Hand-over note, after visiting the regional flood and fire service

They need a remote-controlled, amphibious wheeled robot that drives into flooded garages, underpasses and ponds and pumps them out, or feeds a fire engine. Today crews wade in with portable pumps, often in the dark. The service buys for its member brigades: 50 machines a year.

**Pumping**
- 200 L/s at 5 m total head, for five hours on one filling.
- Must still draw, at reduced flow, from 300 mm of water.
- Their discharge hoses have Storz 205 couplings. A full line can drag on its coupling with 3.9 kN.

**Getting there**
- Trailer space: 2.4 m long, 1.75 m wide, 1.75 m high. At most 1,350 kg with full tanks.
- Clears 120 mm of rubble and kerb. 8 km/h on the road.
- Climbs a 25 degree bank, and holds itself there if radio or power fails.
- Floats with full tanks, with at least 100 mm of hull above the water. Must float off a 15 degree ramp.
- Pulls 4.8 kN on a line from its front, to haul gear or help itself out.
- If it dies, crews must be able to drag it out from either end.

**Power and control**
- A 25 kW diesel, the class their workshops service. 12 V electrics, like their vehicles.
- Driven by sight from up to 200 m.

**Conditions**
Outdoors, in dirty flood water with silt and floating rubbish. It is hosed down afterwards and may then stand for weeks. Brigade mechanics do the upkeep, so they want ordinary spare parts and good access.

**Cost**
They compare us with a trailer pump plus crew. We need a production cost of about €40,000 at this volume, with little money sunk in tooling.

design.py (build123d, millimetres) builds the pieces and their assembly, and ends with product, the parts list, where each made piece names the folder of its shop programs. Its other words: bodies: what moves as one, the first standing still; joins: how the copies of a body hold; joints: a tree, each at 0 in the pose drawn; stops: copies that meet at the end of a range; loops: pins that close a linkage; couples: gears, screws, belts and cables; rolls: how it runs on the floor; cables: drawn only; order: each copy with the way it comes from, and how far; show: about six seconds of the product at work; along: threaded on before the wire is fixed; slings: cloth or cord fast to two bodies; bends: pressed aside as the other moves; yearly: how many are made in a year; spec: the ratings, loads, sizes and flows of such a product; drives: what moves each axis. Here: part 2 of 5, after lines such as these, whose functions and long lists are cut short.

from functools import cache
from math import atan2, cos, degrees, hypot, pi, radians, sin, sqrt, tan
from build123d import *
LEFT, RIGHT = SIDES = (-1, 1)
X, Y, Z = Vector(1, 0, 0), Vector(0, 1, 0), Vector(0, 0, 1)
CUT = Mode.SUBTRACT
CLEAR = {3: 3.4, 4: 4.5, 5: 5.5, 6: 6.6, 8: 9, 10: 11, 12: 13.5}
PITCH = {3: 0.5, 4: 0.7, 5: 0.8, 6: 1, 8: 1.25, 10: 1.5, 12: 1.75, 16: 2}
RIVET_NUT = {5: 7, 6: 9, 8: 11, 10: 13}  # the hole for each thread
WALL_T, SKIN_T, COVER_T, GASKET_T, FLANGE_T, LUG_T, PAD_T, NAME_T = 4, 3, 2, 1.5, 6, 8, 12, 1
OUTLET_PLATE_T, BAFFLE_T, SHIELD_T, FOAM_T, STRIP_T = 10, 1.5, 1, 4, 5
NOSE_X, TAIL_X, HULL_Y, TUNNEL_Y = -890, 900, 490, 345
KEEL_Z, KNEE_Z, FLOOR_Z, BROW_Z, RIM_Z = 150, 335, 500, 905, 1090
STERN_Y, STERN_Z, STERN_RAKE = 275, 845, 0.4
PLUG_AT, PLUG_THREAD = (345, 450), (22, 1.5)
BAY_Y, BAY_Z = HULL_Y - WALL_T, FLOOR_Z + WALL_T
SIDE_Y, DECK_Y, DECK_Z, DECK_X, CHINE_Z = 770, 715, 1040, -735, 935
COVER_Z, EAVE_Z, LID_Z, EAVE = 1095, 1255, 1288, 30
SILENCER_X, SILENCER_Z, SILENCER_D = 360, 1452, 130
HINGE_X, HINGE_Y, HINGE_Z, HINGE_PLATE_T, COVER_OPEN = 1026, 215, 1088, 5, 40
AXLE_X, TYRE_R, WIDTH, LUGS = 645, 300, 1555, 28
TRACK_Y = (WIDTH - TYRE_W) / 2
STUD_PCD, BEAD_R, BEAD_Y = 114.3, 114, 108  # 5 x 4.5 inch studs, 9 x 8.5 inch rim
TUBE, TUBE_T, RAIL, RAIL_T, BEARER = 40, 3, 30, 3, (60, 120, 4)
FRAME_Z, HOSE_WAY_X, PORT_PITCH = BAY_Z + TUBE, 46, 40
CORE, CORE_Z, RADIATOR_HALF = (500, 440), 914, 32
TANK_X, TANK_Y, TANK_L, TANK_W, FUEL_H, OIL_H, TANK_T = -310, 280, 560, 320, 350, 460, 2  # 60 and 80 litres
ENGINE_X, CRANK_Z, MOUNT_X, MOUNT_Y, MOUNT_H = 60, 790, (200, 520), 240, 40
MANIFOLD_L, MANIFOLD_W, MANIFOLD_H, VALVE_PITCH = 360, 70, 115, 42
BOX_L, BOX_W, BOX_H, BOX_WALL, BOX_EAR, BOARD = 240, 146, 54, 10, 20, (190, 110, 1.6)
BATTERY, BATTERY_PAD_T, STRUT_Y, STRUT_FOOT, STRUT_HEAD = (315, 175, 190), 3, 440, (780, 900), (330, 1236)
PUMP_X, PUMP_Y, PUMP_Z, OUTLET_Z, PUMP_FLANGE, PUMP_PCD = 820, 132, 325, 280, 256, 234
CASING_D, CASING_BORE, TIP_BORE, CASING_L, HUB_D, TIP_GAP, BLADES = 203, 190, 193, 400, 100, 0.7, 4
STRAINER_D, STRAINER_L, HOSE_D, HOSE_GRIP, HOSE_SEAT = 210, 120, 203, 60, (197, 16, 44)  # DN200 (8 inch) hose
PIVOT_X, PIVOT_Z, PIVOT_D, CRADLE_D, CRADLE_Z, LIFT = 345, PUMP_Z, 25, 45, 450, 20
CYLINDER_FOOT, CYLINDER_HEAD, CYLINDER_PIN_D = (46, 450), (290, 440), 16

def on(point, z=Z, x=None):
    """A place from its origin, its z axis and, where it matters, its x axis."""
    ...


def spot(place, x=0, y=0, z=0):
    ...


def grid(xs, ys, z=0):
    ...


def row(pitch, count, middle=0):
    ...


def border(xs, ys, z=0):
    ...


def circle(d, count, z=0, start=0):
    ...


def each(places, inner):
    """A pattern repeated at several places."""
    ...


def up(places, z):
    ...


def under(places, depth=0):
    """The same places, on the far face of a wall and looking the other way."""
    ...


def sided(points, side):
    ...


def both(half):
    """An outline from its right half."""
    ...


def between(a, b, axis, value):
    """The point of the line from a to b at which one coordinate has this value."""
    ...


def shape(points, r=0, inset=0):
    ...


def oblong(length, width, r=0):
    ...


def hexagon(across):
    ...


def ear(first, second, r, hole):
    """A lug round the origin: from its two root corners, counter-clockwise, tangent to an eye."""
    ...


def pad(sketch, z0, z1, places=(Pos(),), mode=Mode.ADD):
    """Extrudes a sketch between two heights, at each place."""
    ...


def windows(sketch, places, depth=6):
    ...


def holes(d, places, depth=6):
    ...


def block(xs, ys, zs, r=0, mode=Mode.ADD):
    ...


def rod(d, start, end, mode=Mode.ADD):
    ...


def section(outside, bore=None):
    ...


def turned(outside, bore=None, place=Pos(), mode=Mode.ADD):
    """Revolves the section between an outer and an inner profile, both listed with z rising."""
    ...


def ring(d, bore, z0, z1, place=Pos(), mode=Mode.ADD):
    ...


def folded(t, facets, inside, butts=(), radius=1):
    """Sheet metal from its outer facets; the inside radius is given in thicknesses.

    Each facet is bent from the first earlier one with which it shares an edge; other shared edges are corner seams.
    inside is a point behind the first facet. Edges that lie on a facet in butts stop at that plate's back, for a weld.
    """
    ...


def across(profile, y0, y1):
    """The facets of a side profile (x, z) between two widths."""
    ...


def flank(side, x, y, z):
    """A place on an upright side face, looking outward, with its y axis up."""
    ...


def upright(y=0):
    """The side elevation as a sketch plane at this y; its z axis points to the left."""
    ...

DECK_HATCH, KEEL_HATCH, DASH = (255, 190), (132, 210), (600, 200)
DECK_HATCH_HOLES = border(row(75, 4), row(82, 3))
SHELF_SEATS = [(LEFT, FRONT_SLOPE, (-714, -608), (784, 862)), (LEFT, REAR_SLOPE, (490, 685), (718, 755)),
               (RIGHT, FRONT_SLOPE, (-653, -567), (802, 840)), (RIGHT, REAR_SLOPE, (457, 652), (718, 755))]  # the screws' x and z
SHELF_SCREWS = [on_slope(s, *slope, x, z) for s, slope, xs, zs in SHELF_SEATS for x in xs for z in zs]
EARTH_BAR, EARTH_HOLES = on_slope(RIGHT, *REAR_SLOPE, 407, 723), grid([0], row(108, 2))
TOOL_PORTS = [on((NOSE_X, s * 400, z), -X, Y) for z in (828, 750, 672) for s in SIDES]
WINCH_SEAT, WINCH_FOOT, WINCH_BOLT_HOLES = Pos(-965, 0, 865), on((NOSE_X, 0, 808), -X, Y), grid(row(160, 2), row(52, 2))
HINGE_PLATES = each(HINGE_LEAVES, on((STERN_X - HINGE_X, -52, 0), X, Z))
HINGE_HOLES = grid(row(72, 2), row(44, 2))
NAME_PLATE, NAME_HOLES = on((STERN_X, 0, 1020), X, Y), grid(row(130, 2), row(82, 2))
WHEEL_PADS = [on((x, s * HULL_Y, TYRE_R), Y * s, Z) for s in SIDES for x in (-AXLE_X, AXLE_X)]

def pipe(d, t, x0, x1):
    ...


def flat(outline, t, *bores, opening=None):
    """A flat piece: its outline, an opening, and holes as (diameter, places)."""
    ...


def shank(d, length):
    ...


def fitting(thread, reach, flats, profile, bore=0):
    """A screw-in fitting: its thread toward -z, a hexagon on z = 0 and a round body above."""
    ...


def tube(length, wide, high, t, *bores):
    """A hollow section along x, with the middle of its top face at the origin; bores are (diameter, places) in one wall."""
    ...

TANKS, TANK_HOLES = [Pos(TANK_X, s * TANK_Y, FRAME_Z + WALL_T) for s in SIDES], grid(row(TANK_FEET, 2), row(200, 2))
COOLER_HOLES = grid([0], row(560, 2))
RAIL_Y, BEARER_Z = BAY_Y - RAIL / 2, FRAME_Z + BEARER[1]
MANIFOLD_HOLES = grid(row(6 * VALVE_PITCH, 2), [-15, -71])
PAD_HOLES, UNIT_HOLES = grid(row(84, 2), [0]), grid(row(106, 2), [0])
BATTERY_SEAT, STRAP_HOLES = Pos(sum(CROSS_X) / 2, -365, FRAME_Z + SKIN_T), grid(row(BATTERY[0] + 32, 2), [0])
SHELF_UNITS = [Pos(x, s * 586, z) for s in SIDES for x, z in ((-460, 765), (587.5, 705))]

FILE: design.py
def make_manifold_pad():
    return flat(Pos(0, -43) * oblong(310, 110, 8), PAD_T, (8, MANIFOLD_HOLES))


def make_mount_pad():
    return flat(oblong(130, 50, 6), LUG_T, (6, PAD_HOLES))


def make_winch_doubler():
    """Leads the winch's pull up to the fold of the brow."""
    return flat(oblong(300, 175, 10), PAD_T, (10, WINCH_BOLT_HOLES))


def make_hinge_doubler():
    """Spans the stern, or the cover's band, from fold to fold."""
    name_holes = each([Pos(0, spot(HINGE_PLATES[0]).Z - spot(NAME_PLATE).Z)], NAME_HOLES)  # room for the name plate's screws
    return flat(Pos(0, 33) * oblong(2 * STERN_Y - 6, 140, 6), LUG_T, (8, each(grid(row(2 * HINGE_Y, 2), [0]), HINGE_HOLES)), (10, name_holes))


def make_wheel_doubler():
    """Leads a wheel's tilting moment into floor and keel; x points up, and the cut corner clears the keel's flange."""
    top, foot, half, corner = FLOOR_Z - TYRE_R, KEEL_Z + SKIN_T - TYRE_R, 150, 116
    return flat(shape([(top, half), (top, -half), (foot, -half), (foot, half - corner), (foot + corner, half)], 4), LUG_T, (150, [Pos()]))


BACKING = (BAY_Y - TUNNEL_Y - SKIN_T, 46)


def make_backing_plate():
    """Behind the plating at each lifting lug and handle, and on edge across the keel behind each tow lug."""
    return flat(oblong(*BACKING, 3), LUG_T)


BOSS_FOOT = STRUT_Y + 6 - BAY_Y
STRUT_BOSS = [(60, BOSS_FOOT), (60, BOSS_FOOT + PAD_T, 1), (24, BOSS_FOOT + PAD_T), (24, 0, 1)]
STRUT_BOSS_HOLE = (8, 16)


def tapped(d, depth, places):
    """Blind threads: the core hole runs three pitches further and ends in the drill's point."""
    core, end = round(d - PITCH[d] + 0.01, 1), depth + 3 * PITCH[d]
    for place in places:
        turned([(core, -end), (core, -depth), (d, -depth), (d, 0)], [(0, -end - 0.18 * core), (0, 0)], place, CUT)


def make_strut_boss():
    with BuildPart() as part:
        turned(STRUT_BOSS)
        tapped(*STRUT_BOSS_HOLE, [Pos()])
    return part.part


def make_strut_lug():
    return flat(ear((-30, STRUT_HEAD[1] - LID_Z + COVER_T + RAIL), (30, STRUT_HEAD[1] - LID_Z + COVER_T + RAIL), 14, 8), LUG_T)


def make_battery_tray():
    w = BATTERY[1] / 2 + SKIN_T + 0.5
    with BuildPart() as part:
        folded(SKIN_T, across([(-w, 22), (-w, -SKIN_T), (w, -SKIN_T), (w, 22)], -220, 220), (0, 0, 10))
        holes(RIVET_NUT[6], each([Rot(Z=90)], STRAP_HOLES))
    return part.part


def make_battery_pad():
    return flat(oblong(BATTERY[0] - 15, 40, 2), BATTERY_PAD_T)


def make_battery_strap():
    w, top = BATTERY[0] / 2 + COVER_T + 0.5, BATTERY[2] + BATTERY_PAD_T + COVER_T
    half = [(w, top), (w, COVER_T), (w + 30, COVER_T)]
    with BuildPart() as part:
        folded(COVER_T, across([(-x, z) for x, z in half[::-1]] + half, -20, 20), (0, 0, -50))
        holes(7, STRAP_HOLES)
    return part.part


def shelf(k):
    """A bracket that lies on the back of a wheel arch and carries a unit under the deck hatch."""
    (side, slope, xs, zs), unit = SHELF_SEATS[k], SHELF_UNITS[k]
    (y0, z0), (y1, z1) = slope
    x0, x1 = xs[0] - 18, max(xs[1] + 18, spot(unit).X + 70)
    low, lean = spot(unit).Z - SKIN_T, SKIN_T * hypot(y1 - y0, z1 - z0) / (z1 - z0)
    line = [(525, low), *[(between(*slope, 1, z)[0] - lean, z) for z in (low, zs[1] + 14)]]
    with BuildPart() as part:
        folded(SKIN_T, [sided([(x0, *a), (x1, *a), (x1, *b), (x0, *b)], side) for a, b in zip(line, line[1:])], (0, 0, DECK_Z))
        holes(RIVET_NUT[6], SHELF_SCREWS, 8)
        holes(RIVET_NUT[5], each([unit], UNIT_HOLES))
    return part.part


def make_left_front_shelf():
    return shelf(0)


def make_left_rear_shelf():
    return shelf(1)


def make_right_front_shelf():
    return shelf(2)


def make_right_rear_shelf():
    return shelf(3)


def make_earth_bar():
    return flat(oblong(20, 126, 2), PAD_T, (6, EARTH_HOLES))


# ---------------------------------------------------------------- Wheel units

WHEEL_PAD_T, SEAT_D, SPIGOT_D, SEAT_PCD, HUB_FACE = 12, 190, 136, 164, 132
WHEELS = each(WHEEL_PADS, Pos(0, 0, WHEEL_PAD_T))
DISC_Z = HULL_Y + WHEEL_PAD_T + HUB_FACE - TRACK_Y
MOTOR_FACE, INNER_BEARING, OUTER_BEARING, AXLE_SEAL, CUP_SEAT = -10, 15, 104, 107, 79.95  # P7 for a 32010 cup
WHEEL_MOTORS = [p * Pos(0, 0, MOTOR_FACE) * Rot(Z=turn) for p, turn in zip(WHEELS, (180, 0, 0, 180))]  # ports toward midships
SEAT_HOLES, MOTOR_HOLES, STUDS = circle(SEAT_PCD, 6, 14), circle(106.4, 4, MOTOR_FACE, 45), circle(STUD_PCD, 5, HUB_FACE)
WHEEL_PAD = [(SEAT_D + 10, 0), (SEAT_D + 10, WHEEL_PAD_T, 1)], [(SPIGOT_D, 0), (SPIGOT_D, WHEEL_PAD_T - 2.6), (SPIGOT_D + 3, WHEEL_PAD_T)]
# The motor's end of the seat is an SAE A pad: pilot 82.55, holes on 106.4
WHEEL_SEAT = ([(SPIGOT_D - 0.1, MOTOR_FACE, 1), (SPIGOT_D - 0.1, 0), (SEAT_D, 0, 1), (SEAT_D, 14, 1), (132, 14), (132, 22), (104, 36), (104, 116, 2)],
              [(82.6, MOTOR_FACE, 1), (82.6, 8), (CUP_SEAT, 11), (CUP_SEAT, INNER_BEARING + 20), (73, INNER_BEARING + 20), (73, OUTER_BEARING - 20),
               (CUP_SEAT, OUTER_BEARING - 20), (CUP_SEAT, AXLE_SEAL, 0.8), (85, AXLE_SEAL), (85, 116, 1)])
SEAT_GROOVE, MOTOR_THREAD = (131.4, -7.5, -3.5), (12, 19)
AXLE = ([(50, 0, 1.2), (50, OUTER_BEARING), (60, OUTER_BEARING, 1), (60, 120), (146, 120, 1), (146, HUB_FACE, 1), (68.3, HUB_FACE), (68.3, 144, 1)],
        [(26, 0, 1), (26, 50), (40, 50), (40, 144, 1)])
AXLE_THREAD, BRAKE_L = (50, 1.5, 0, 18), 64
SPLINE, SPLINE_TOOTH = (6, 32, 6.06), 5.93  # ISO 14 spline 6 x 26 x 32, sliding fit: count, outside and slot (H11); tooth (d10)
HUB_CAP = [(40.08, -10, 1), (40.08, 0), (62, 0), (62, 6, 2), (34, 6), (34, 9, 1)]


def revolved(outside, bore=None):
    with BuildPart() as part:
        turned(outside, bore)
    return part.part


def make_wheel_pad():
    with BuildPart() as part:
        turned(*WHEEL_PAD)
        holes(10, SEAT_HOLES, 20)
    return part.part


def make_wheel_seat():
    with BuildPart() as part:
        turned(*WHEEL_SEAT)
        ring(SEAT_D, *SEAT_GROOVE, mode=CUT)
        holes(CLEAR[10], SEAT_HOLES, 20)
        tapped(*MOTOR_THREAD, under(MOTOR_HOLES))
    return part.part


def make_axle():
    with BuildPart() as part:
        turned(*AXLE)
        pad(oblong(*SPLINE[1:]), 0, 50, circle(0, SPLINE[0])[:3], CUT)
        holes(12, STUDS, 12)
    return part.part


def make_hub_cap():
    return revolved(HUB_CAP)


def make_wheel_motor():
    """Orbital motor behind its spring-applied brake, with z = 0 on its flange and its ports toward +y."""
    with BuildPart() as part:
        turned([(103, -204, 4), (103, -134), (87, -134), (87, -BRAKE_L), (128, -BRAKE_L, 2), (128, 0), (82.55, 0), (82.55, 6, 1)],
               [(0, -204), (0, -40), (32.06, -40), (32.06, 6)])
        block((-24, 24), (20, 55), (-134, -BRAKE_L), 4)
        pad(disc(20), -204, -BRAKE_L, up(MOTOR_HOLES, -MOTOR_FACE), CUT)  # flutes for the screws
        holes(CLEAR[12], MOTOR_HOLES, BRAKE_L)
    return part.part


def make_wheel_motor_shaft():
    with BuildPart() as part:
        turned([(31.98, -39.9), (31.98, 8), (25.96, 8), (25.96, 58, 1)])
        pad(oblong(SPLINE[1] - 0.8, SPLINE_TOOTH), 8, 56, circle(0, SPLINE[0])[:3])
    return part.part


def make_wheel_bearing_cone():
    return revolved([(60, 0), (74, 1.5), (68, 18.5), (58, 20)], [(50, 0, 1), (50, 20)])


def make_wheel_bearing_cup():
    return revolved([(80, 4.5), (80, 20, 1)], [(73, 4.5), (67.55, 20)])


def make_wheel_stud():
    return revolved(shank(12, 30))


def make_o_ring(bore, cord):
    with BuildPart() as part:
        Torus((bore + cord) / 2, cord / 2)
    return part.part


# ---------------------------------------------------------------- Water pumps: z points to the intake

PUMPS = [on((PUMP_X, s * PUMP_Y, PUMP_Z), X, Z) for s in SIDES]
OUTLETS = [on((NOSE_X, s * PUMP_Y, OUTLET_Z), -X, Z) for s in SIDES]
PUMP_HOLES, PUMP_FLANGE_T = circle(PUMP_PCD, 6), 10
STRAINER_Z = PUMP_FLANGE_T + SKIN_T
# Casing, bearing housing, shaft and impeller
PUMP_MOTOR_Z, SHOULDER_Z, SEAL_Z, IMPELLER_Z, IMPELLER_L = -176, -112, -96, -62, 52
PUMP_MOTOR_HOLES, PUMP_MOTOR_THREAD, PILOT_D = circle(85, 4, PUMP_MOTOR_Z), (8, 15), 63  # ISO 3019-2 flange 63 B4
# Two work lines side by side, and the motor's case drain behind one of them
STANDPIPES = [*[on((35, y, -280), X, -Z) for y in row(PORT_PITCH, 2)], on((35, PORT_PITCH / 2, -212), X, -Z) * Rot(Z=-32)]
STANDPIPE_WALL = 59  # where a standpipe passes through the casing
CASING = ([(CASING_D, -CASING_L, 1), (CASING_D, 6)],
          [(CASING_BORE, -CASING_L), (CASING_BORE, IMPELLER_Z - 2), (TIP_BORE, IMPELLER_Z - 2), (TIP_BORE, 6)])
SEAL_BORE, BEARING_BORE = 40, 52  # EN 12756 seat for a 25 shaft; 7205 bearings
BEARING_HOUSING = ([(HUB_D, PUMP_MOTOR_Z, 1), (HUB_D, IMPELLER_Z - 2, 1)],
                   [(PILOT_D, PUMP_MOTOR_Z, 1), (PILOT_D, PUMP_MOTOR_Z + 7), (BEARING_BORE, PUMP_MOTOR_Z + 7, 1), (BEARING_BORE, SHOULDER_Z),
                    (45, SHOULDER_Z), (45, SEAL_Z - 6), (30, SEAL_Z - 6), (30, SEAL_Z), (SEAL_BORE, SEAL_Z), (SEAL_BORE, SEAL_Z + 9, 1.5),
                    (45, SEAL_Z + 9), (45, IMPELLER_Z - 2, 1)])
VANE_LINE = [(0, -172), (0, -122), (-9, -97), (-29, -73)]  # across and along the shaft: bent twice by 20 degrees
PUMP_SHAFT = [(22, -166, 0.5), (22, -153), (25, -153, 1), (25, SHOULDER_Z), (31, SHOULDER_Z), (31, SHOULDER_Z + 6), (25, SHOULDER_Z + 6),
              (25, IMPELLER_Z, 0.5), (19.98, IMPELLER_Z), (19.98, -14, 0.5), (16, -14), (16, 9, 1.3)]
SHAFT_THREADS, SHAFT_KEY, TANG = [(25, 1.5, -153, -140), (16, 2, 9, -10)], (6, 32, -38, 6.5), (8.1, -156)
IMPELLER_HUB, IMPELLER_BORE, IMPELLER_KEYWAY = [(HUB_D, 0), (HUB_D, 42), (80, 49), (44, IMPELLER_L)], [(20, 0, 0.8), (20, IMPELLER_L, 0.5)], (6, 12.8)
IMPELLER_D = TIP_BORE - 2 * TIP_GAP
BLADE = [(40, (28, 12, 2), 7), (100, (58, 8, 3), 4)]  # root and tip: radius, (half chord, half rise, camber), thickness
BLADE_ROOT_R, BLADE_EDGE = 2, 1.8  # each blade thins toward its round nose and its tail
SPACER = [(51.9, 0, 0.4), (51.9, 27.8, 0.4)], [(45, 0), (45, 27.8)]
# Each outlet ends in the M210 x 3 thread of a Storz 205 coupling
OUTLET_FLANGE_T, OUTLET_THREAD, COLLAR, SEAL_SQUEEZE = 14, (210, 3, 46, 28), (50, 66), 1.5
OUTLET = ([(HOSE_D, -80, 2), (HOSE_D, 0), (PUMP_FLANGE, 0, 1), (PUMP_FLANGE, OUTLET_FLANGE_T, 1), (OUTLET_THREAD[0], OUTLET_FLANGE_T),
           (OUTLET_THREAD[0], OUTLET_THREAD[2], 2)], [(CASING_BORE, -80, 2), (CASING_BORE, OUTLET_THREAD[2], 0.5)])
# The clamps draw the hose down into a recess in each tail, so that it can't blow off
OUTLET_RECESS, CASING_RECESS = [(HOSE_SEAT[0], end + HOSE_SEAT[1], end + HOSE_SEAT[2]) for end in (OUTLET[0][0][1], -CASING_L)]


def make_pump_casing():
    with BuildPart() as part:
        turned(*CASING)
        ring(CASING_D + 2, *CASING_RECESS, mode=CUT)
        holes(20, up(STANDPIPES, STANDPIPE_WALL), 15)
    return part.part


def disc(d):
    with BuildSketch() as sketch:
        Circle(d / 2)
    return sketch.sketch


def make_pump_flange():
    return flat(disc(PUMP_FLANGE), PUMP_FLANGE_T, (CASING_D + 0.4, [Pos()]), (CLEAR[8], PUMP_HOLES))


def make_guide_vane():
    """Stands between the bearing housing and the casing. Its inlet meets the impeller's swirl at 40 degrees and turns it straight."""
    half = WALL_T / 2
    inner = [(sqrt((HUB_D / 2) ** 2 - min(y + half, 0) ** 2) + 0.02 + 1.3 * bool(y), y + half, z) for y, z in VANE_LINE]
    outer = [(sqrt((CASING_BORE / 2 - 0.05) ** 2 - (y - half) ** 2), y + half, z) for y, z in VANE_LINE]
    with BuildPart() as part:
        folded(WALL_T, [list(corners) for corners in zip(inner, outer, outer[1:], inner[1:])], (HUB_D, -HUB_D, 0))
    return part.part


def make_bearing_housing():
    with BuildPart() as part:
        turned(*BEARING_HOUSING)
        tapped(*PUMP_MOTOR_THREAD, under(PUMP_MOTOR_HOLES))
    return part.part


def make_pump_shaft():
    wide, long, z, floor = SHAFT_KEY
    with BuildPart() as part:
        turned(PUMP_SHAFT)
        pad(oblong(long, wide, wide / 2), 0, 5, [on((floor, 0, z), X, Z)], CUT)  # DIN 6885 for a 20 shaft
        block((-12, 12), row(TANG[0], 2), (PUMP_SHAFT[0][1], TANG[1]), mode=CUT)
    return part.part


def make_impeller_key():
    return flat(oblong(SHAFT_KEY[1] - 0.2, 5.98, 2.99), 6)


def blade_line(half_chord, half_rise, camber, lift=0, edge=0):
    """Three points on a blade's camber line, across and along the shaft; a face stands off it by lift in the middle and edge at the ends."""
    return [(-half_chord, 21 - half_rise + edge), (0, 21 + camber + lift), (half_chord, 21 + half_rise + edge)]


def impeller_blank(hub, d):
    """The hub with its blades, trimmed to this diameter."""
    with BuildPart() as part:
        for k in range(BLADES):
            for r, line, t in BLADE:
                with BuildSketch(Plane.YZ.rotated((0, 0, 360 * k / BLADES)).offset(r)):
                    with BuildLine():
                        pressure, suction = [ThreePointArc(blade_line(*line, s * t / 2, s * BLADE_EDGE / 2)) for s in SIDES]
                        Line(suction @ 0, pressure @ 0)
                        TangentArc(pressure @ 1, suction @ 1, tangent=pressure % 1)
                    make_face()
            loft(ruled=True)
        rod(d, (0, 0, 0), (0, 0, IMPELLER_L), Mode.INTERSECT)
        turned(hub)
        fillet(part.edges(Select.NEW), BLADE_ROOT_R)
        turned([(HUB_D - 12, -5), (HUB_D - 12, 36, 4)], [(42, -5), (42, 36, 4)], mode=CUT)  # cored out from behind
    return part.part


def make_impeller():
    with BuildPart() as part:
        add(impeller_blank(IMPELLER_HUB, IMPELLER_D))
        turned(section(IMPELLER_HUB, IMPELLER_BORE)[:len(IMPELLER_HUB) - 1:-1], mode=CUT)
        block((0, IMPELLER_KEYWAY[1]), row(IMPELLER_KEYWAY[0], 2), (0, IMPELLER_L), mode=CUT)
    return part.part


def make_bearing_spacer():
    return revolved(*SPACER)


def make_pump_shaft_nut():
    with BuildPart() as part:
        turned([(32, 0), (38, 2), (38, 7)], [(25, 0), (25, 7)])
        windows(oblong(4, 5), circle(38, 4), 8)
    return part.part


def make_seal_head():
    """Carbon face, spring and bellows of the mechanical seal."""
    return revolved([(34, 0), (34, 3), (40, 3), (40, 9), (38, 9), (38, 20), (40, 20), (40, 24)], [(24.92, 0, 0.5), (24.92, 24)])


def make_pump_motor():
    with BuildPart() as part:
        turned([(HUB_D, PUMP_MOTOR_Z - 12, 0.5), (HUB_D, PUMP_MOTOR_Z), (PILOT_D - 0.05, PUMP_MOTOR_Z), (PILOT_D - 0.05, PUMP_MOTOR_Z + 6, 0.5)])
        ring(HUB_D, PILOT_D - 3.1, PUMP_MOTOR_Z + 1.6, PUMP_MOTOR_Z + 4.4, mode=CUT)  # its O-ring keeps the stream out of the bearings
        pad(oblong(70, 70, 6), -320, PUMP_MOTOR_Z - 12)
        holes(18.06, [Pos(0, 0, PUMP_MOTOR_Z)], 40)
        holes(CLEAR[8], PUMP_MOTOR_HOLES, 12)
        holes(16, STANDPIPES, 14)
    return part.part


def make_pump_motor_shaft():
    with BuildPart() as part:
        rod(18, (0, 0, PUMP_MOTOR_Z - 39.9), (0, 0, -167))
        block((-8, 8), (-4, 4), (-167, TANG[1] - 1))
    return part.part


def make_standpipe():
    """Long banjo fitting that leads the oil through the stream."""
    with BuildPart() as part:
        turned([*shank(16, 12), (18, 0), (18, 96), (24, 96), (24, 118)])
        pad(hexagon(17), 118, 124)
        rod(16, (0, 0, 107), (24, 0, 107))
    return part.part


def make_strainer_flange():
    return flat(disc(PUMP_FLANGE), SKIN_T, (STRAINER_D - 12, [Pos()]), (CLEAR[8], PUMP_HOLES))


MESH, MESH_PITCH, MESH_COUNT, MESH_T, MESH_SEAM = 18, 22, 30, 2, 0.4
# Height, count and width of each row of holes; the two rows next to the impeller are too narrow for a finger
MESH_ROWS = [(z, 2 * MESH_COUNT, 7) if k < 2 else (z, MESH_COUNT, MESH) for k, z in enumerate(row(MESH_PITCH, 5, STRAINER_L / 2))]


def make_strainer_drum():
    with BuildPart() as part:
        ring(STRAINER_D, STRAINER_D - 2 * MESH_T, 0, STRAINER_L)
        block((0, STRAINER_D), row(MESH_SEAM, 2), (0, STRAINER_L), mode=CUT)
        for z, count, wide in MESH_ROWS:
            windows(oblong(MESH, wide), each(circle(STRAINER_D, count, z, 180 / count), Rot(Y=90)))
    return part.part


def make_strainer_face():
    with BuildSketch() as mesh:
        with Locations(Rot(Z=45)), GridLocations(MESH_PITCH, MESH_PITCH, 9, 9):
            Rectangle(MESH, MESH)
        Circle(STRAINER_D / 2 - 8, mode=Mode.INTERSECT)
    return flat(disc(STRAINER_D), MESH_T, opening=Sketch([f for f in mesh.faces() if f.area > 60]))


def make_outlet():
    with BuildPart() as part:
        turned(*OUTLET)
        ring(PUMP_FLANGE, *OUTLET_RECESS, mode=CUT)
        holes(8, PUMP_HOLES, OUTLET_FLANGE_T)
    return part.part


def make_hose_coupling():
    """Storz 205: two claws, 220 apart, pass the gaps in the other half's ledge and turn behind it. No part of either half lies outside the collar."""
    back, face = COLLAR
    claw = [(110, face - 14), (114, face - 14), (114, face + 7), (120, face + 7), (120, face + 12), (110, face + 12)]
    gap = [(112, face - 8), (121, face - 8), (121, face + 1), (112, face + 1)]
    with BuildPart() as part:
        turned([(222, 30, 1), (222, back), (PUMP_FLANGE, back, 1), (PUMP_FLANGE, face, 2)],
               [(OUTLET_THREAD[0], 30), (OUTLET_THREAD[0], OUTLET_THREAD[2]), (204, OUTLET_THREAD[2]), (204, face)])
        turned([(243, face - 12.5), (243, face - 6.5), (230, face - 6.5), (230, face)], [(219, face - 12.5), (219, face)], mode=CUT)
        for outline, start, angle, mode in ((claw, 30, 30, Mode.ADD), (gap, 118, 34, CUT)):
            for place in circle(0, 2, start=start):
                add(Solid.revolve(place * (Plane.XZ * shape(outline)).face(), angle, Axis.Z), mode=mode)
    return part.part


def make_coupling_seal():
    """Seals on the outlet's end, and with its lip on the other half's seal."""
    back, lip = OUTLET_THREAD[2] - SEAL_SQUEEZE, COLLAR[1] + SEAL_SQUEEZE
    return revolved([(204.3, back), (204.3, lip, 1.5)], [(CASING_BORE, back), (CASING_BORE, lip)])


def make_outlet_plate():
    with BuildPart() as part:
        block(row(2 * TUNNEL_Y, 2), (-15, 140), (0, OUTLET_PLATE_T))
        pad(disc(PUMP_FLANGE + 2), 0, OUTLET_PLATE_T, grid(row(2 * PUMP_Y, 2), [0]))
        holes(HOSE_D + 1, grid(row(2 * PUMP_Y, 2), [0]), OUTLET_PLATE_T)
        holes(CLEAR[8], each(each(grid(row(2 * PUMP_Y, 2), [0]), Rot(Z=90)), PUMP_HOLES), OUTLET_PLATE_T)
    return part.part


OUTLET_BEAM, SADDLE = (80, 30, 3), (-250, 196)


def make_outlet_beam():
    """Backs the plate's upper edge, and leads the hoses' pull and its twist into the tunnel walls"""
    return tube(2 * TUNNEL_Y, *OUTLET_BEAM, (8, [Pos(0, 0, -OUTLET_BEAM[1])]))


def make_hose_saddle():
    """Carries the full hoses midway"""
    return tube(2 * TUNNEL_Y, RAIL, RAIL, RAIL_T, (8, [Pos(0, 0, -RAIL)]))


HOSE_ENDS = [on((NOSE_X + 20, 0, OUTLET_Z), X, Z), on((PUMP_X - CASING_L, 0, PUMP_Z), X, Z)]


def make_delivery_hose():
    """PVC-coated fabric hose from a pump to its outlet; a wire helix keeps it round where it bends"""
    neck, z0, z1 = HOSE_SEAT
    cuff = [(HOSE_D, 0), (HOSE_D, z0), (neck, z0 + 2), (neck, z1 - 2), (HOSE_D, z1), (HOSE_D, HOSE_GRIP)]
    with BuildPart() as part:
        for d, mode in ((HOSE_D + 4, Mode.ADD), (HOSE_D, CUT)):
            loft([HOSE_ENDS[0] * Pos(0, 0, HOSE_GRIP) * disc(d), HOSE_ENDS[1] * disc(d)], ruled=True, mode=mode)
        for end in HOSE_ENDS:
            turned([(d + 4, z) for d, z in cuff], cuff, end)
    return part.part


def make_hose_clamp():
    neck, z0, z1 = HOSE_SEAT
    with BuildPart() as part:
        ring(neck + 5.6, neck + 4, z0 + 2, z1 - 2)
        block((neck / 2 + 2.5, neck / 2 + 18), (-22, 22), (z0 + 5, z1 - 5), 3)
    return part.part


# ---------------------------------------------------------------- Pump lift

ARM_Y, FORK_Y, CRADLE_T, PIVOT_BLOCK, POST = 262, 11, 6, (76, 35, 60), (80, 60, 4)
POST_Z, BOSS_Y = PIVOT_Z + 33 + PAD_T, TUNNEL_Y - POST[1] - 4.5
PIVOT_BLOCKS = [on((PIVOT_X, s * (TUNNEL_Y - POST[1] + PIVOT_BLOCK[1] / 2), POST_Z - PAD_T), -Z, X * -s) for s in SIDES]  # y points outboard
PIVOT_HOLES, PIVOT_BORE = grid(row(52, 2), [0], PIVOT_BLOCK[2]), on((0, PIVOT_BLOCK[1] / 2, POST_Z - PAD_T - PIVOT_Z), Y, X)
PIVOT_SHAFT, PIVOT_GROOVE = [(PIVOT_D - 0.1, -54, 1.5), (PIVOT_D - 0.1, 18, 1.5)], (22, -4.2, 4.2)  # the set screw stands in the groove
PIVOT_BOSS = [(CRADLE_D, -32, 1), (CRADLE_D, 0, 1)], [(30, -32, 0.5), (30, 0, 0.5)]
PIVOT_BOSSES, CRADLE_SEAT = [flank(s, PIVOT_X, BOSS_Y, PIVOT_Z) for s in SIDES], Pos(0, CRADLE_Z - PIVOT_Z)
PUMP_PLATE_X = PUMP_X - LUG_T - PIVOT_X


def link(foot, head, y=0):
    """A place on the pin at foot whose z axis points to head, with its y axis along the pins; and the length between them."""
    span = Vector(head[0] - foot[0], 0, head[1] - foot[1])
    return on((foot[0], y, foot[1]), span, Y.cross(span)), span.length


def swung(point, centre, angle):
    """Where a point (x, z) lies after a turn about a pin along +y."""
    return tuple((Vector(point) - Vector(centre)).rotate(Axis.Z, -angle) + Vector(centre))[:2]


CYLINDER, CYLINDER_L = link(CYLINDER_FOOT, CYLINDER_HEAD)
CYLINDER_STROKE, PISTON = link(CYLINDER_FOOT, swung(CYLINDER_HEAD, (PIVOT_X, PIVOT_Z), LIFT))[1] - CYLINDER_L, (90, 115)

def make_pivot_post():
    """Hangs in the corner between floor and tunnel wall."""
    return tube(FLOOR_Z - POST_Z, *POST)


def make_pivot_pad():
    shift = (POST[1] - PIVOT_BLOCK[1]) / 2
    return flat(Pos(0, shift) * oblong(*POST[:2], 5), PAD_T, (10, grid([spot(p).X for p in PIVOT_HOLES], [0])), (12, [Pos(0, shift + 16)]))


def make_pivot_block():
    with BuildPart() as part:
        pad(oblong(*PIVOT_BLOCK[:2]), 0, PIVOT_BLOCK[2])
        holes(CLEAR[10], PIVOT_HOLES, PIVOT_BLOCK[2])
        holes(8, [Pos(0, 0, PIVOT_BLOCK[2])], 20)
        holes(PIVOT_D, [PIVOT_BORE], PIVOT_BLOCK[1])
    return part.part


def make_pivot_shaft():
    with BuildPart() as part:
        turned(PIVOT_SHAFT)
        ring(PIVOT_D + 2, *PIVOT_GROOVE, mode=CUT)
    return part.part


def make_pivot_boss():
    return revolved(*PIVOT_BOSS)


def make_cradle_tube():
    return pipe(CRADLE_D, CRADLE_T, *row(2 * (ARM_Y + FLANGE_T + 5), 2))


def make_pivot_bush():
    """The press closes its bore by 0.03, which leaves 0.07 of play."""
    return revolved([(30.04, -30, 0.5), (30.04, 0), (39, 0), (39, 4)], [(PIVOT_D, -30), (PIVOT_D, 4, 0.5)])


def make_cradle_arm():
    top = CRADLE_Z - PIVOT_Z + 34
    return flat(shape([(-36, -36), (PUMP_PLATE_X, -50), (PUMP_PLATE_X, 50), (110, 60), (30, top), (-36, top)], 6), FLANGE_T,
                (CRADLE_D + 0.4, [Pos(), CRADLE_SEAT]))


def make_cradle_lever():
    x, z, top = CYLINDER_HEAD[0] - PIVOT_X, CYLINDER_HEAD[1] - PIVOT_Z, CRADLE_Z - PIVOT_Z + 34
    outline = [(x - 22, z - 20), (10, z - 36), (PUMP_PLATE_X, -25), (PUMP_PLATE_X, 25), (20, top), (-24, top), (x - 22, z + 14)]
    return flat(shape(outline, 6), LUG_T, (CRADLE_D + 0.4, [CRADLE_SEAT]), (CYLINDER_PIN_D, [Pos(x, z)]))


def make_pump_plate():
    seats = each(grid(row(2 * PUMP_Y, 2), [0]), Rot(Z=90))
    return flat(oblong(2 * ARM_Y + 24, PUMP_FLANGE + 8, 55), LUG_T, (CASING_D + 2, seats), (8, each(seats, PUMP_HOLES)))


def make_cylinder_lug():
    """Its root reaches under a frame tube at each end."""
    return flat(ear((-70, CYLINDER_FOOT[1] - FLOOR_Z), (70, CYLINDER_FOOT[1] - FLOOR_Z), 18, CYLINDER_PIN_D), LUG_T)


def eye(d, bore, width, z):
    ring(d, bore, -width / 2, width / 2, on((0, 0, z), Y, X))


def make_lift_cylinder():
    """Barrel with its valve block. The relief of the lowering side lets the strainers ride up over what they meet."""
    mouth, end = 190, PISTON[1] + CYLINDER_STROKE
    with BuildPart() as part:
        turned([(20, 12), (20, 58), (40, 58, 2), (40, mouth, 2)], [(0, 12), (0, PISTON[0]), (32, PISTON[0]), (32, end), (16.06, end), (16.06, mouth)])
        eye(36, CYLINDER_PIN_D + 0.1, 2 * FORK_Y - 1, 0)
        block((-14, 14), (17, 46), (62, 136))
    return part.part


def make_lift_rod():
    with BuildPart() as part:
        turned([(31.94, PISTON[0]), (31.94, PISTON[1]), (16, PISTON[1]), (16, CYLINDER_L - 12)])
        eye(36, CYLINDER_PIN_D + 0.1, 2 * FORK_Y - 1, CYLINDER_L)
    return part.part


# ---------------------------------------------------------------- Engine, coolers and oil pump, all bought

ENGINE = Pos(ENGINE_X, 0, CRANK_Z)
BELL, OIL_PUMP = on((ENGINE_X, 0, CRANK_Z), -X, Y), on((ENGINE_X - 60, 0, CRANK_Z), -X, Y)
BELL_HOLES, OIL_PUMP_HOLES = circle(333.4, 8, 0, 22.5), circle(106.4, 2)  # SAE 5 housing, SAE A two-bolt pad
COUPLING_HOLES = circle(200, 6, -17)
MOUNTS, FOOT_T = grid(MOUNT_X, row(2 * MOUNT_Y, 2), BEARER_Z), 12
SILENCER_SEAT, SILENCER_HOLES = Pos(SILENCER_X, 0, 1110), grid(row(170, 2), row(280, 2))
CLEANER_SEAT, CLEANER_HOLES = Pos(200, 0, 1185), grid([0], row(110, 2))
TO_ENGINE, STARTER_STUD = ENGINE.inverse(), ENGINE * on((130, -196, 50), -Y, X)
ENGINE_M10 = each([TO_ENGINE * BELL], BELL_HOLES) + each([TO_ENGINE * SILENCER_SEAT], SILENCER_HOLES)
ENGINE_M8 = each([TO_ENGINE * BELL * Pos(0, 0, -8)], COUPLING_HOLES) + each([TO_ENGINE * CLEANER_SEAT], CLEANER_HOLES)


def make_engine():
    """Three-cylinder water-cooled diesel; the origin is the crank's centre on the flywheel housing."""
    foot = BEARER_Z + MOUNT_H - CRANK_Z
    with BuildPart() as part:
        turned([(356, 0), (356, 70), (300, 92)], [(314.3, 0), (314.3, 45), (280, 45), (280, 25), (0, 25), (0, 92)], on((0, 0, 0), X, Y))
        block((90, 510), (-125, 125), (-90, 250), 20)  # crankcase and cylinders
        block((130, 490), (-105, 105), (-200, -90), 30)  # sump
        block((100, 500), (-100, 100), (250, 335), 15)  # head
        block((110, 490), (-75, 75), (335, 395), 25)  # rocker cover
        rod(44, (430, 0, 395), (430, 0, 415))  # oil filler
        for s in SIDES:
            block((195, 405), (s * 95, s * 172), (265, 320), 12)  # inlet and exhaust manifolds
        for p in each([TO_ENGINE], MOUNTS):
            x, y, _ = spot(p)
            block((x - 32, x + 32), (y / 2, y * 1.13), (foot, foot + FOOT_T), 6)
            block((x - 25, x + 25), (y / 2, y * 0.8), (foot + FOOT_T, foot + 50))
        rod(86, (80, -150, 50), (270, -150, 50))  # starter, and its terminal
        turned([(18, -10), (18, 0), (8, 0), (8, 14)], place=TO_ENGINE * STARTER_STUD)
        rod(116, (400, -170, 170), (530, -170, 170))  # alternator
        rod(80, (300, -120, -30), (300, -205, -30))  # oil filter
        block((250, 440), (120, 185), (90, 200), 10)  # injection pump with stop solenoid and throttle actuator
        block((480, 530), (35, 85), (300, 392), 8)  # thermostat housing
        block((340, 390), (-195, -120), (15, 60), 8)  # coolant inlet
        rod(130, (510, 0, 0), (545, 0, 0))  # crank pulley
        rod(100, (510, 0, 130), (590, 0, 130))  # water pump and fan hub
        pad(oblong(140, 60, 12), -1.5, 1.5, each([on((574, 0, 130), X, Y)], each(circle(220, 6), Rot(X=25))))
        holes(CLEAR[10], each([TO_ENGINE * Pos(0, 0, MOUNT_H)], MOUNTS), FOOT_T)
        holes(10, ENGINE_M10, 22)
        holes(8, ENGINE_M8, 18)
    return part.part


def make_engine_mount():
    return revolved([*shank(10, 27), (56, 0), (56, 4), (48, MOUNT_H / 2), (56, MOUNT_H - 4), (56, MOUNT_H), (10, MOUNT_H), (10, MOUNT_H + 27, 0.6)])


def make_bell_housing():
    with BuildPart() as part:
        turned([(314.2, -4, 1), (314.2, 0), (356, 0), (356, 10), (306, 10), (170, 60)], [(300, -4), (294, 6), (170, 44), (82.6, 44), (82.6, 60)])
        holes(CLEAR[10], BELL_HOLES, 10)
        holes(10, each(OIL_PUMP_HOLES, Pos(0, 0, 60)), 16)
    return part.part


def make_flywheel_coupling():
    with BuildPart() as part:
        turned([(216, -25), (216, -17), (160, -17), (70, -5), (56, -5), (56, 40)], [(0, -25), (0, 14), (19.04, 14), (19.04, 40)])
        block((0, 12.4), (-3, 3), (14, 40), mode=CUT)
        holes(CLEAR[8], COUPLING_HOLES, 8)
    return part.part


OIL_OUTLETS, OIL_INLET = (90, 250), (0, 160, 215)


def make_oil_pump():
    """Two swash-plate sections with their regulators, and one suction elbow between them."""
    with BuildPart() as part:
        pad(oblong(132, 96, 40), 0, 14)
        turned([(19, -44, 1), (19, -6), (82.55, -6, 1), (82.55, 0)])
        block((0, 12), row(5.96, 2), (-42, -22))
        for z0, z1, high in ((14, 155, 140), (155, 195, 120), (195, 340, 140)):
            pad(oblong(120, high, 24), z0, z1)
        pad(oblong(40, 22, 11), 14, 340, each(OIL_PUMP_HOLES, Pos(9, 0)), CUT)  # flutes for the screws
        block((25, 58), (-100, -55), (50, 300), 4)
        for z in OIL_OUTLETS:
            rod(28, (0, 0, z), (0, -84, z))
        rod(54, (0, 0, 175), (0, OIL_INLET[1] + 28, 175))
        rod(50, (*OIL_INLET[:2], 175), OIL_INLET)
        holes(CLEAR[10], OIL_PUMP_HOLES, 14)
    return part.part


def make_silencer():
    """Lies across the roof under its guard, on an inlet pipe and a stay, with the tailpipe to the left."""
    high = SILENCER_Z - spot(SILENCER_SEAT).Z
    with BuildPart() as part:
        turned([(SILENCER_D, -205, 8), (SILENCER_D, 195, 8), (44, 195), (44, 228)], [(0, -205), (0, 160), (40, 160), (40, 228)], on((0, 0, high), -Y, X))
        for y, d in zip(row(280, 2), (30, 48)):
            rod(d, (0, y, 0), (0, y, high))
            pad(oblong(200, 58, 14), 0, 10, [Pos(0, y)])
        rod(68, (0, y, 14), (0, y, high - 70))  # lagging
        holes(CLEAR[10], SILENCER_HOLES, 10)
    return part.part


SHIELD_HOLES = SILENCER_HOLES[1::2]


def make_heat_shield():
    """Wraps the exhaust manifold at a distance, and hides it from the oil and fuel hoses; two of the silencer's screws hold it."""
    top = 10 + SHIELD_T
    line = [(122, top), (194, top), (194, -78), (138, -78)]
    with BuildPart() as part:
        folded(SHIELD_T, [[(-125, *a), (125, *a), (125, *b), (-125, *b)] for a, b in zip(line, line[1:])], (0, 140, -30))
        windows(oblong(54, 100, 27), [Pos(0, 117, top)])
        holes(CLEAR[10], each([Pos(0, 0, top)], SHIELD_HOLES))
    return part.part


def make_air_cleaner():
    with BuildPart() as part:
        block((-60, 15), (-70, 70), (0, 6), 8)
        block((-60, -15), (-35, 35), (6, 60), 8)
        turned([(50, -170), (50, -140), (120, -140, 6), (120, 90), (128, 90), (128, 140, 8)], place=on((-80, 0, 76), Y, X))
        holes(CLEAR[8], CLEANER_HOLES)
    return part.part


def cooler_core(deep, frame, top):
    """A core between two side members, which run down to their feet."""
    half, heights = CORE[0] / 2, row(CORE[1], 2, CORE_Z - FRAME_Z)
    block((-deep, deep), (-half, half), heights)
    for s in SIDES:
        block((-20, 20), (s * half, s * 300), (0, 6))
        block((-20, 20), (s * half, s * (half + 8)), (6, top))
        block(frame, (s * (half - 8), s * (half + 8)), (sum(heights) - top, top))
    holes(CLEAR[8], COOLER_HOLES)


COOLANT_PORTS, OIL_COOLER_PORTS = [(-55, 60, 615), (-55, -170, 125)], [(0, 270, 271), (0, 270, 540)]


def make_radiator():
    with BuildPart() as part:
        for z in (100, 590):
            block(row(2 * RADIATOR_HALF, 2), row(CORE[0], 2), (z, z + 50))
        for x, y, z in (*COOLANT_PORTS, (-60, -100, 615)):
            rod(30, (-30, y, z), (x, y, z))
        rod(44, (-62, -100, 597), (-62, -100, 640))  # filler cap
        cooler_core(24, row(2 * RADIATOR_HALF, 2), 630)
    return part.part


def make_oil_cooler():
    """Stands first in the fresh air; its shroud reaches over the engine's fan."""
    fan = on((0, 0, CRANK_Z + 130 - FRAME_Z), -X, Y)
    with BuildPart() as part:
        block((-50, -25), row(CORE[0], 2), row(CORE[1], 2, CORE_Z - FRAME_Z))
        pad(disc(396), 50, 92, [fan])
        pad(disc(390), 25, 92, [fan], CUT)
        for x, y, z in OIL_COOLER_PORTS:
            rod(34, (x, y - 20, z), (x, y, z))
        cooler_core(25, (-25, 26), 590)
    return part.part


# ---------------------------------------------------------------- Tanks and valves

TANK_NECK, NECK_THREAD, NECK_TOP = ([(56, 0), (56, 8, 1), (48, 8), (48, 30, 1.5)], [(40, 0), (40, 30, 1)]), (48, 2, 30, 12), 30
# Filler and pick-up; the pick-up stands as near the middle as the control box allows, so that it stays in the fuel on a climb
FUEL_NECKS = [Pos(-220, -80, FUEL_H), Pos(-120, 80, FUEL_H)]
# Return, filler, suction and case drains; the filler stands near the middle, where its vent stays above the oil on 30 degrees
OIL_NECKS = [Pos(200, -80, OIL_H), Pos(50, 0, OIL_H), on((-170, -TANK_W / 2, 50), -Y, X), Pos(90, -120, OIL_H)]
TANK_ENDS = [on((s * (TANK_L / 2 - TANK_T - 3), 0, 0), X * s, Y * s) for s in SIDES]
NECKS = each(TANKS[:1], FUEL_NECKS) + each(TANKS[1:], OIL_NECKS)
# Both drain plugs and the oil's sight glass face the alley between the tanks; the clean-out lid lies over the suction strainer
TANK_DRAIN, TANK_LID = (-245, 20), Pos(-120, 20, OIL_H)
OIL_DRAIN, SIGHT_GLASS = [flank(LEFT, TANK_DRAIN[0], TANK_W / 2, z) for z in (TANK_DRAIN[1], OIL_H - 60)]
TANK_BOSSES = [TANKS[0] * flank(RIGHT, TANK_DRAIN[0], TANK_W / 2, TANK_DRAIN[1]), *each(TANKS[1:], [OIL_DRAIN, SIGHT_GLASS])]
CLEAN_OUT = [TANKS[1] * TANK_LID]


def make_tank_base():
    return flat(oblong(TANK_L + 80, TANK_W + 12, 10), WALL_T, (10, TANK_HOLES))


def tank_shell(high, necks):
    """Top and left side in one sheet."""
    ends = row(TANK_L, 2)
    with BuildPart() as part:
        folded(TANK_T, [both([(x, TANK_W / 2, high) for x in ends]),
                        [(x, -TANK_W / 2, z) for x, z in zip(ends + ends[::-1], (0, 0, high, high))]], (0, 0, 0))
        holes(42, necks)
    return part.part


def make_fuel_tank_shell():
    return tank_shell(FUEL_H, FUEL_NECKS)


def make_oil_tank_shell():
    with BuildPart() as part:
        add(tank_shell(OIL_H, OIL_NECKS))
        windows(oblong(DECK_HATCH[0] - 54, DECK_HATCH[1] - 50, 10), [TANK_LID])
        holes(5.8, each([TANK_LID], DECK_HATCH_HOLES))
        holes(PLUG_THREAD[0] + 0.5, [OIL_DRAIN, SIGHT_GLASS])
    return part.part


def tank_side(high, *bores):
    return flat(Pos(0, (high - TANK_T) / 2) * oblong(TANK_L, high - TANK_T), TANK_T, *bores)


def make_fuel_tank_side():
    return tank_side(FUEL_H, (PLUG_THREAD[0] + 0.5, [Pos(*TANK_DRAIN)]))


def make_oil_tank_side():
    return tank_side(OIL_H)


def tank_end(high):
    return flat(Pos(0, (high - TANK_T) / 2) * oblong(TANK_W - 2 * TANK_T, high - TANK_T, TANK_T), TANK_T)


def make_fuel_tank_end():
    return tank_end(FUEL_H)


def make_oil_tank_end():
    return tank_end(OIL_H)


def make_tank_neck():
    return revolved(*TANK_NECK)


def make_tank_baffle():
    return flat(Pos(0, 140) * oblong(TANK_W - 20, 280, 4), TANK_T, (50, grid(row(100, 3), [45])))


def neck_cap(*profile):
    """What screws onto a tank neck; z = 0 is the neck's rim."""
    turned([(62, -14), *profile], [(48, -14), (48, 0), (0, 0), (0, profile[-1][1])])


def make_filler_cap():
    with BuildPart() as part:
        neck_cap((74, -8), (74, 18, 4))
        holes(10, circle(80, 8), 20)
    return part.part


def make_fuel_sender():
    with BuildPart() as part:
        neck_cap((62, 26, 3))
        rod(24, (0, 0, 0), (0, 0, -FUEL_H - 10))
    return part.part


def make_return_filter():
    with BuildPart() as part:
        neck_cap((90, 0), (90, 44, 5))
        rod(36, (0, 0, 0), (0, 0, -300))
    return part.part


def make_suction_elbow():
    """A strainer in the tank, a ball valve with its lever, and an elbow toward the pump."""
    with BuildPart() as part:
        neck_cap((62, 12), (72, 16), (72, 54), (56, 58), (56, 118, 6))
        rod(38, (0, 0, 0), (0, 0, -220))
        rod(50, (0, 0, 90), (45, 0, 90))
        rod(14, (0, 0, 35), (0, 48, 35))
        block((-90, 10), (48, 52), (25, 45))
    return part.part


def make_drain_header():
    """Takes the case drains of the oil pump and both pump motors straight into the tank, past the filter."""
    with BuildPart() as part:
        neck_cap((62, 12, 2))
        block((-64, 64), (-15, 15), (8, 36), 3)
    return part.part


def make_sight_glass():
    return fitting(PLUG_THREAD[0], 12, 30, [(22, 8), (22, 10, 1)])


# Each half of the manifold has its own pressure gallery; the return gallery runs through.
STATIONS = row(VALVE_PITCH, 8)  # relief, lift, left wheels, left pump, right pump, right wheels, tools, relief
# Steps as (diameter, depth). A cavity's three lands are reamed; each land, and the O-ring seat at each mouth, has a lead-in of 30 degrees.
CAVITY, WORK_PORT = [(22, 14), (20.5, 19), (19, 48), (17.5, 70), (16, 100)], [(18, 12), (16.5, 17), (12, MANIFOLD_W / 2)]
PRESSURE_GALLERY, RETURN_GALLERY = [(22, 12), (20.5, 17), (14, 159)], [(22, 12), (20.5, 17), (15.5, 181)]
LEAD_IN, MOUTH = 30, 2
CAVITIES = grid(STATIONS, [0])
WORK_PORTS = [on((x, -MANIFOLD_W / 2, z), -Y, X) for x in STATIONS[1:-1] for z in (-70, -28)]
PRESSURE_PORTS, RETURN_PORTS = [[on((s * MANIFOLD_L / 2, 0, z), X * s, Y) for s in SIDES] for z in (-48, -90)]
MANIFOLD_DRILLINGS = [(CAVITY, CAVITIES), (WORK_PORT, WORK_PORTS), (PRESSURE_GALLERY, PRESSURE_PORTS), (RETURN_GALLERY, RETURN_PORTS)]
MANIFOLD_BOLTS = each([upright(-MANIFOLD_W / 2)], MANIFOLD_HOLES)
TOOL_TEES = under(TOOL_PORTS[1::2], 22)
# Four work lines of the water pumps, two of the lift, and two case drains
BULKHEADS = [*grid(row(44, 4, 212), [305], FLOOR_Z), *each(grid([-80], row(44, 2, 66), FLOOR_Z), Rot(Z=90)),
             Pos(-220, 85, FLOOR_Z), Pos(-170, 85, FLOOR_Z) * Rot(Z=180)]
DRIVE_VALVES = [on((HOSE_WAY_X, s * (TUNNEL_Y + SKIN_T + LUG_T), TYRE_R), Y * s, Z) for s in SIDES]
BILGE_PUMPS = each(grid([0], row(1240, 2), KEEL_Z + SKIN_T + LUG_T), Rot(Z=90))


def lead_ins(steps):
    """The cones of a drilling, as (outer diameter, inner diameter, depth at which each begins)."""
    lands = [(wide, narrow, depth) for (wide, depth), (narrow, _) in zip(steps[1:], steps[2:])]
    return [(steps[0][0] + MOUTH, steps[1][0], 0)] + lands * (steps == CAVITY)


def make_manifold():
    with BuildPart() as part:
        pad(oblong(MANIFOLD_L, MANIFOLD_W), -MANIFOLD_H, 0)
        for steps, places in MANIFOLD_DRILLINGS:
            for d, depth in steps:
                holes(d, places, depth)
            for wide, narrow, depth in lead_ins(steps):
                with Locations(*up(places, -depth)):
                    Cone(narrow / 2, wide / 2, (wide - narrow) / 2 / tan(radians(LEAD_IN)), align=(Align.CENTER, Align.CENTER, Align.MAX), mode=CUT)
        holes(CLEAR[8], MANIFOLD_BOLTS, MANIFOLD_W)
    return part.part


def make_cartridge(coil):
    with BuildPart() as part:
        turned([(15.95, -82, 0.5), (15.95, -69), (17.45, -69), (17.45, -47), (18.95, -47), (18.95, -12),
                (22, -12), (22, 0), (16, 1), (16, max(coil, 26) + 20, 1)])
        for z in (-70, -48, -28):
            ring(20, 10, z - 6, z + 6, mode=CUT)  # the oil passes round each waist
        pad(hexagon(27), 0, 10)
        if coil:
            rod(36, (0, 0, 12), (0, 0, 12 + coil))
            block((-9, 9), (-28, -10), (coil - 10, coil + 6))
    return part.part


def make_tool_valve():
    return fitting(18, 10, 30, [(17, 42), (17, 58, 2)], 9)


def make_port_plug():
    return fitting(22, 10, 26, [(20, 8), (20, 9)])


def make_bulkhead_elbow():
    with BuildPart() as part:
        block((-13, 13), (-13, 13), (-25, 0), 3)
        turned([(20, 0), (20, 24), (17, 24), (17, 42, 2)])
        rod(17, (0, 0, -14), (0, -30, -14))
    return part.part


def make_drive_valve():
    """Shares the oil between both motors of a side, so that a lifted wheel can't spin it away; its shuttle lifts their brakes."""
    with BuildPart() as part:
        pad(oblong(104, 80, 4), 0, 48)
        holes(CLEAR[6], PAD_HOLES, 48)
    return part.part


def make_tool_socket():
    return fitting(22, 34, 27, [(22, 12), (22, 44), (29, 44, 2), (29, 64, 2), (25, 64), (25, 72), (32, 72, 1), (32, 122, 2)], 12)


def make_tool_nipple():
    return fitting(22, 34, 27, [(19, 12), (19, 42), (26, 42, 2), (26, 58, 2), (21, 58), (21, 64), (26, 64, 2), (26, 80, 2), (17, 80), (17, 104, 2)], 9)


def make_tool_tee():
    with BuildPart() as part:
        pad(oblong(28, 28, 3), 0, 40)
        holes(22, [Pos()], 14)
        rod(16, (0, 0, 40), (0, 0, 56))
        rod(16, (0, 0, 27), (-30, 0, 27))
    return part.part


def make_bilge_pump():
    with BuildPart() as part:
        pad(oblong(104, 44, 10), 0, 5)
        turned([(68, 0), (68, 40), (58, 46), (58, 110, 8)])
        rod(24, (0, 0, 28), (0, 55, 28))
        holes(CLEAR[6], PAD_HOLES)
    return part.part


def make_bilge_port():
    return revolved([(25, -50), (25, -26), (33, -26), (33, 0), (62, 0), (62, 3), (54, 6)], [(20, -50), (20, 6, 2)])


# ---------------------------------------------------------------- Electrics

# Control box on the fuel tank
BOX = Pos(-250, -TANK_Y, FRAME_Z + WALL_T + FUEL_H + RAIL)
BOX_HOLES, BOX_LID_HOLES = grid(row(BOX_L + BOX_EAR, 2), row(120, 2)), border(row((BOX_L - BOX_WALL) / 2, 3), row((BOX_W - BOX_WALL) / 2, 3))
BOX_GLANDS, BOX_CORNER = [on((x, BOX_W / 2, 38), Y, X) for x in row(34, 6)], 11
BOARD_HOLES, BOARD_Z = grid(row(BOARD[0] / 2 - 5, 3), row(BOARD[1] - 10, 2)), BOX_WALL + 8
BOX_LID_THREAD, SPACER_THREAD = (4, 9), (3, 6)


def make_box_rail():
    return tube(BOX_W, RAIL, RAIL, RAIL_T, (RIVET_NUT[6], grid({spot(p).Y for p in BOX_HOLES}, [0])))


def make_control_box():
    with BuildPart() as part:
        pad(oblong(BOX_L + 2 * BOX_EAR, BOX_W), 0, BOX_WALL)
        pad(oblong(BOX_L, BOX_W), BOX_WALL, BOX_H)
        pad(oblong(BOX_L - 2 * BOX_WALL, BOX_W - 2 * BOX_WALL, BOX_CORNER), BOX_WALL, BOX_H, mode=CUT)
        holes(CLEAR[6], BOX_HOLES, BOX_WALL)
        holes(20, BOX_GLANDS, BOX_WALL + 1)
        tapped(*BOX_LID_THREAD, each([Pos(0, 0, BOX_H)], BOX_LID_HOLES))
        tapped(*SPACER_THREAD, each([Pos(0, 0, BOX_WALL)], BOARD_HOLES))
    return part.part


def make_box_gasket():
    return flat(oblong(BOX_L + 2, BOX_W + 2, 3), GASKET_T, (CLEAR[4], BOX_LID_HOLES), opening=oblong(BOX_L - 22, BOX_W - 22, BOX_CORNER))


def make_box_lid():
    return flat(oblong(BOX_L + 4, BOX_W + 4, 3), SKIN_T, (CLEAR[4], BOX_LID_HOLES))


def make_controller_board():
    return flat(oblong(*BOARD[:2]), BOARD[2], (3.2, BOARD_HOLES))


def make_board_spacer():
    with BuildPart() as part:
        turned(shank(3, 5))
        pad(hexagon(5.5), 0, 8)
        holes(3, [Pos(0, 0, 8)], 6)
    return part.part


POSTS = grid(row(250, 2), [55], BATTERY[2] + 9)
PLUS, MINUS = each([BATTERY_SEAT], POSTS)


def make_battery():
    with BuildPart() as part:
        pad(oblong(*BATTERY[:2], 8), 0, BATTERY[2])
        chamfer(part.edges().filter_by(Plane.XY), 3)
        pad(disc(18), -9, 9, POSTS)
    return part.part


def make_battery_fuse():
    """A fuse under its cover, on a clamp for the plus post."""
    with BuildPart() as part:
        block((-16, 55), (-16, 16), (-7, 20), 5)
        rod(17.96, (0, 0, -7), (0, 0, 9), CUT)
    return part.part


def make_branch_fuse():
    """Two fuses under a cover, on a bar for the starter's terminal."""
    with BuildPart() as part:
        block((-10, 20), (-10, 10), (0, 4), 3)
        block((16, 66), (-14, 14), (0, 24), 3)
        holes(CLEAR[8], [Pos()])
    return part.part
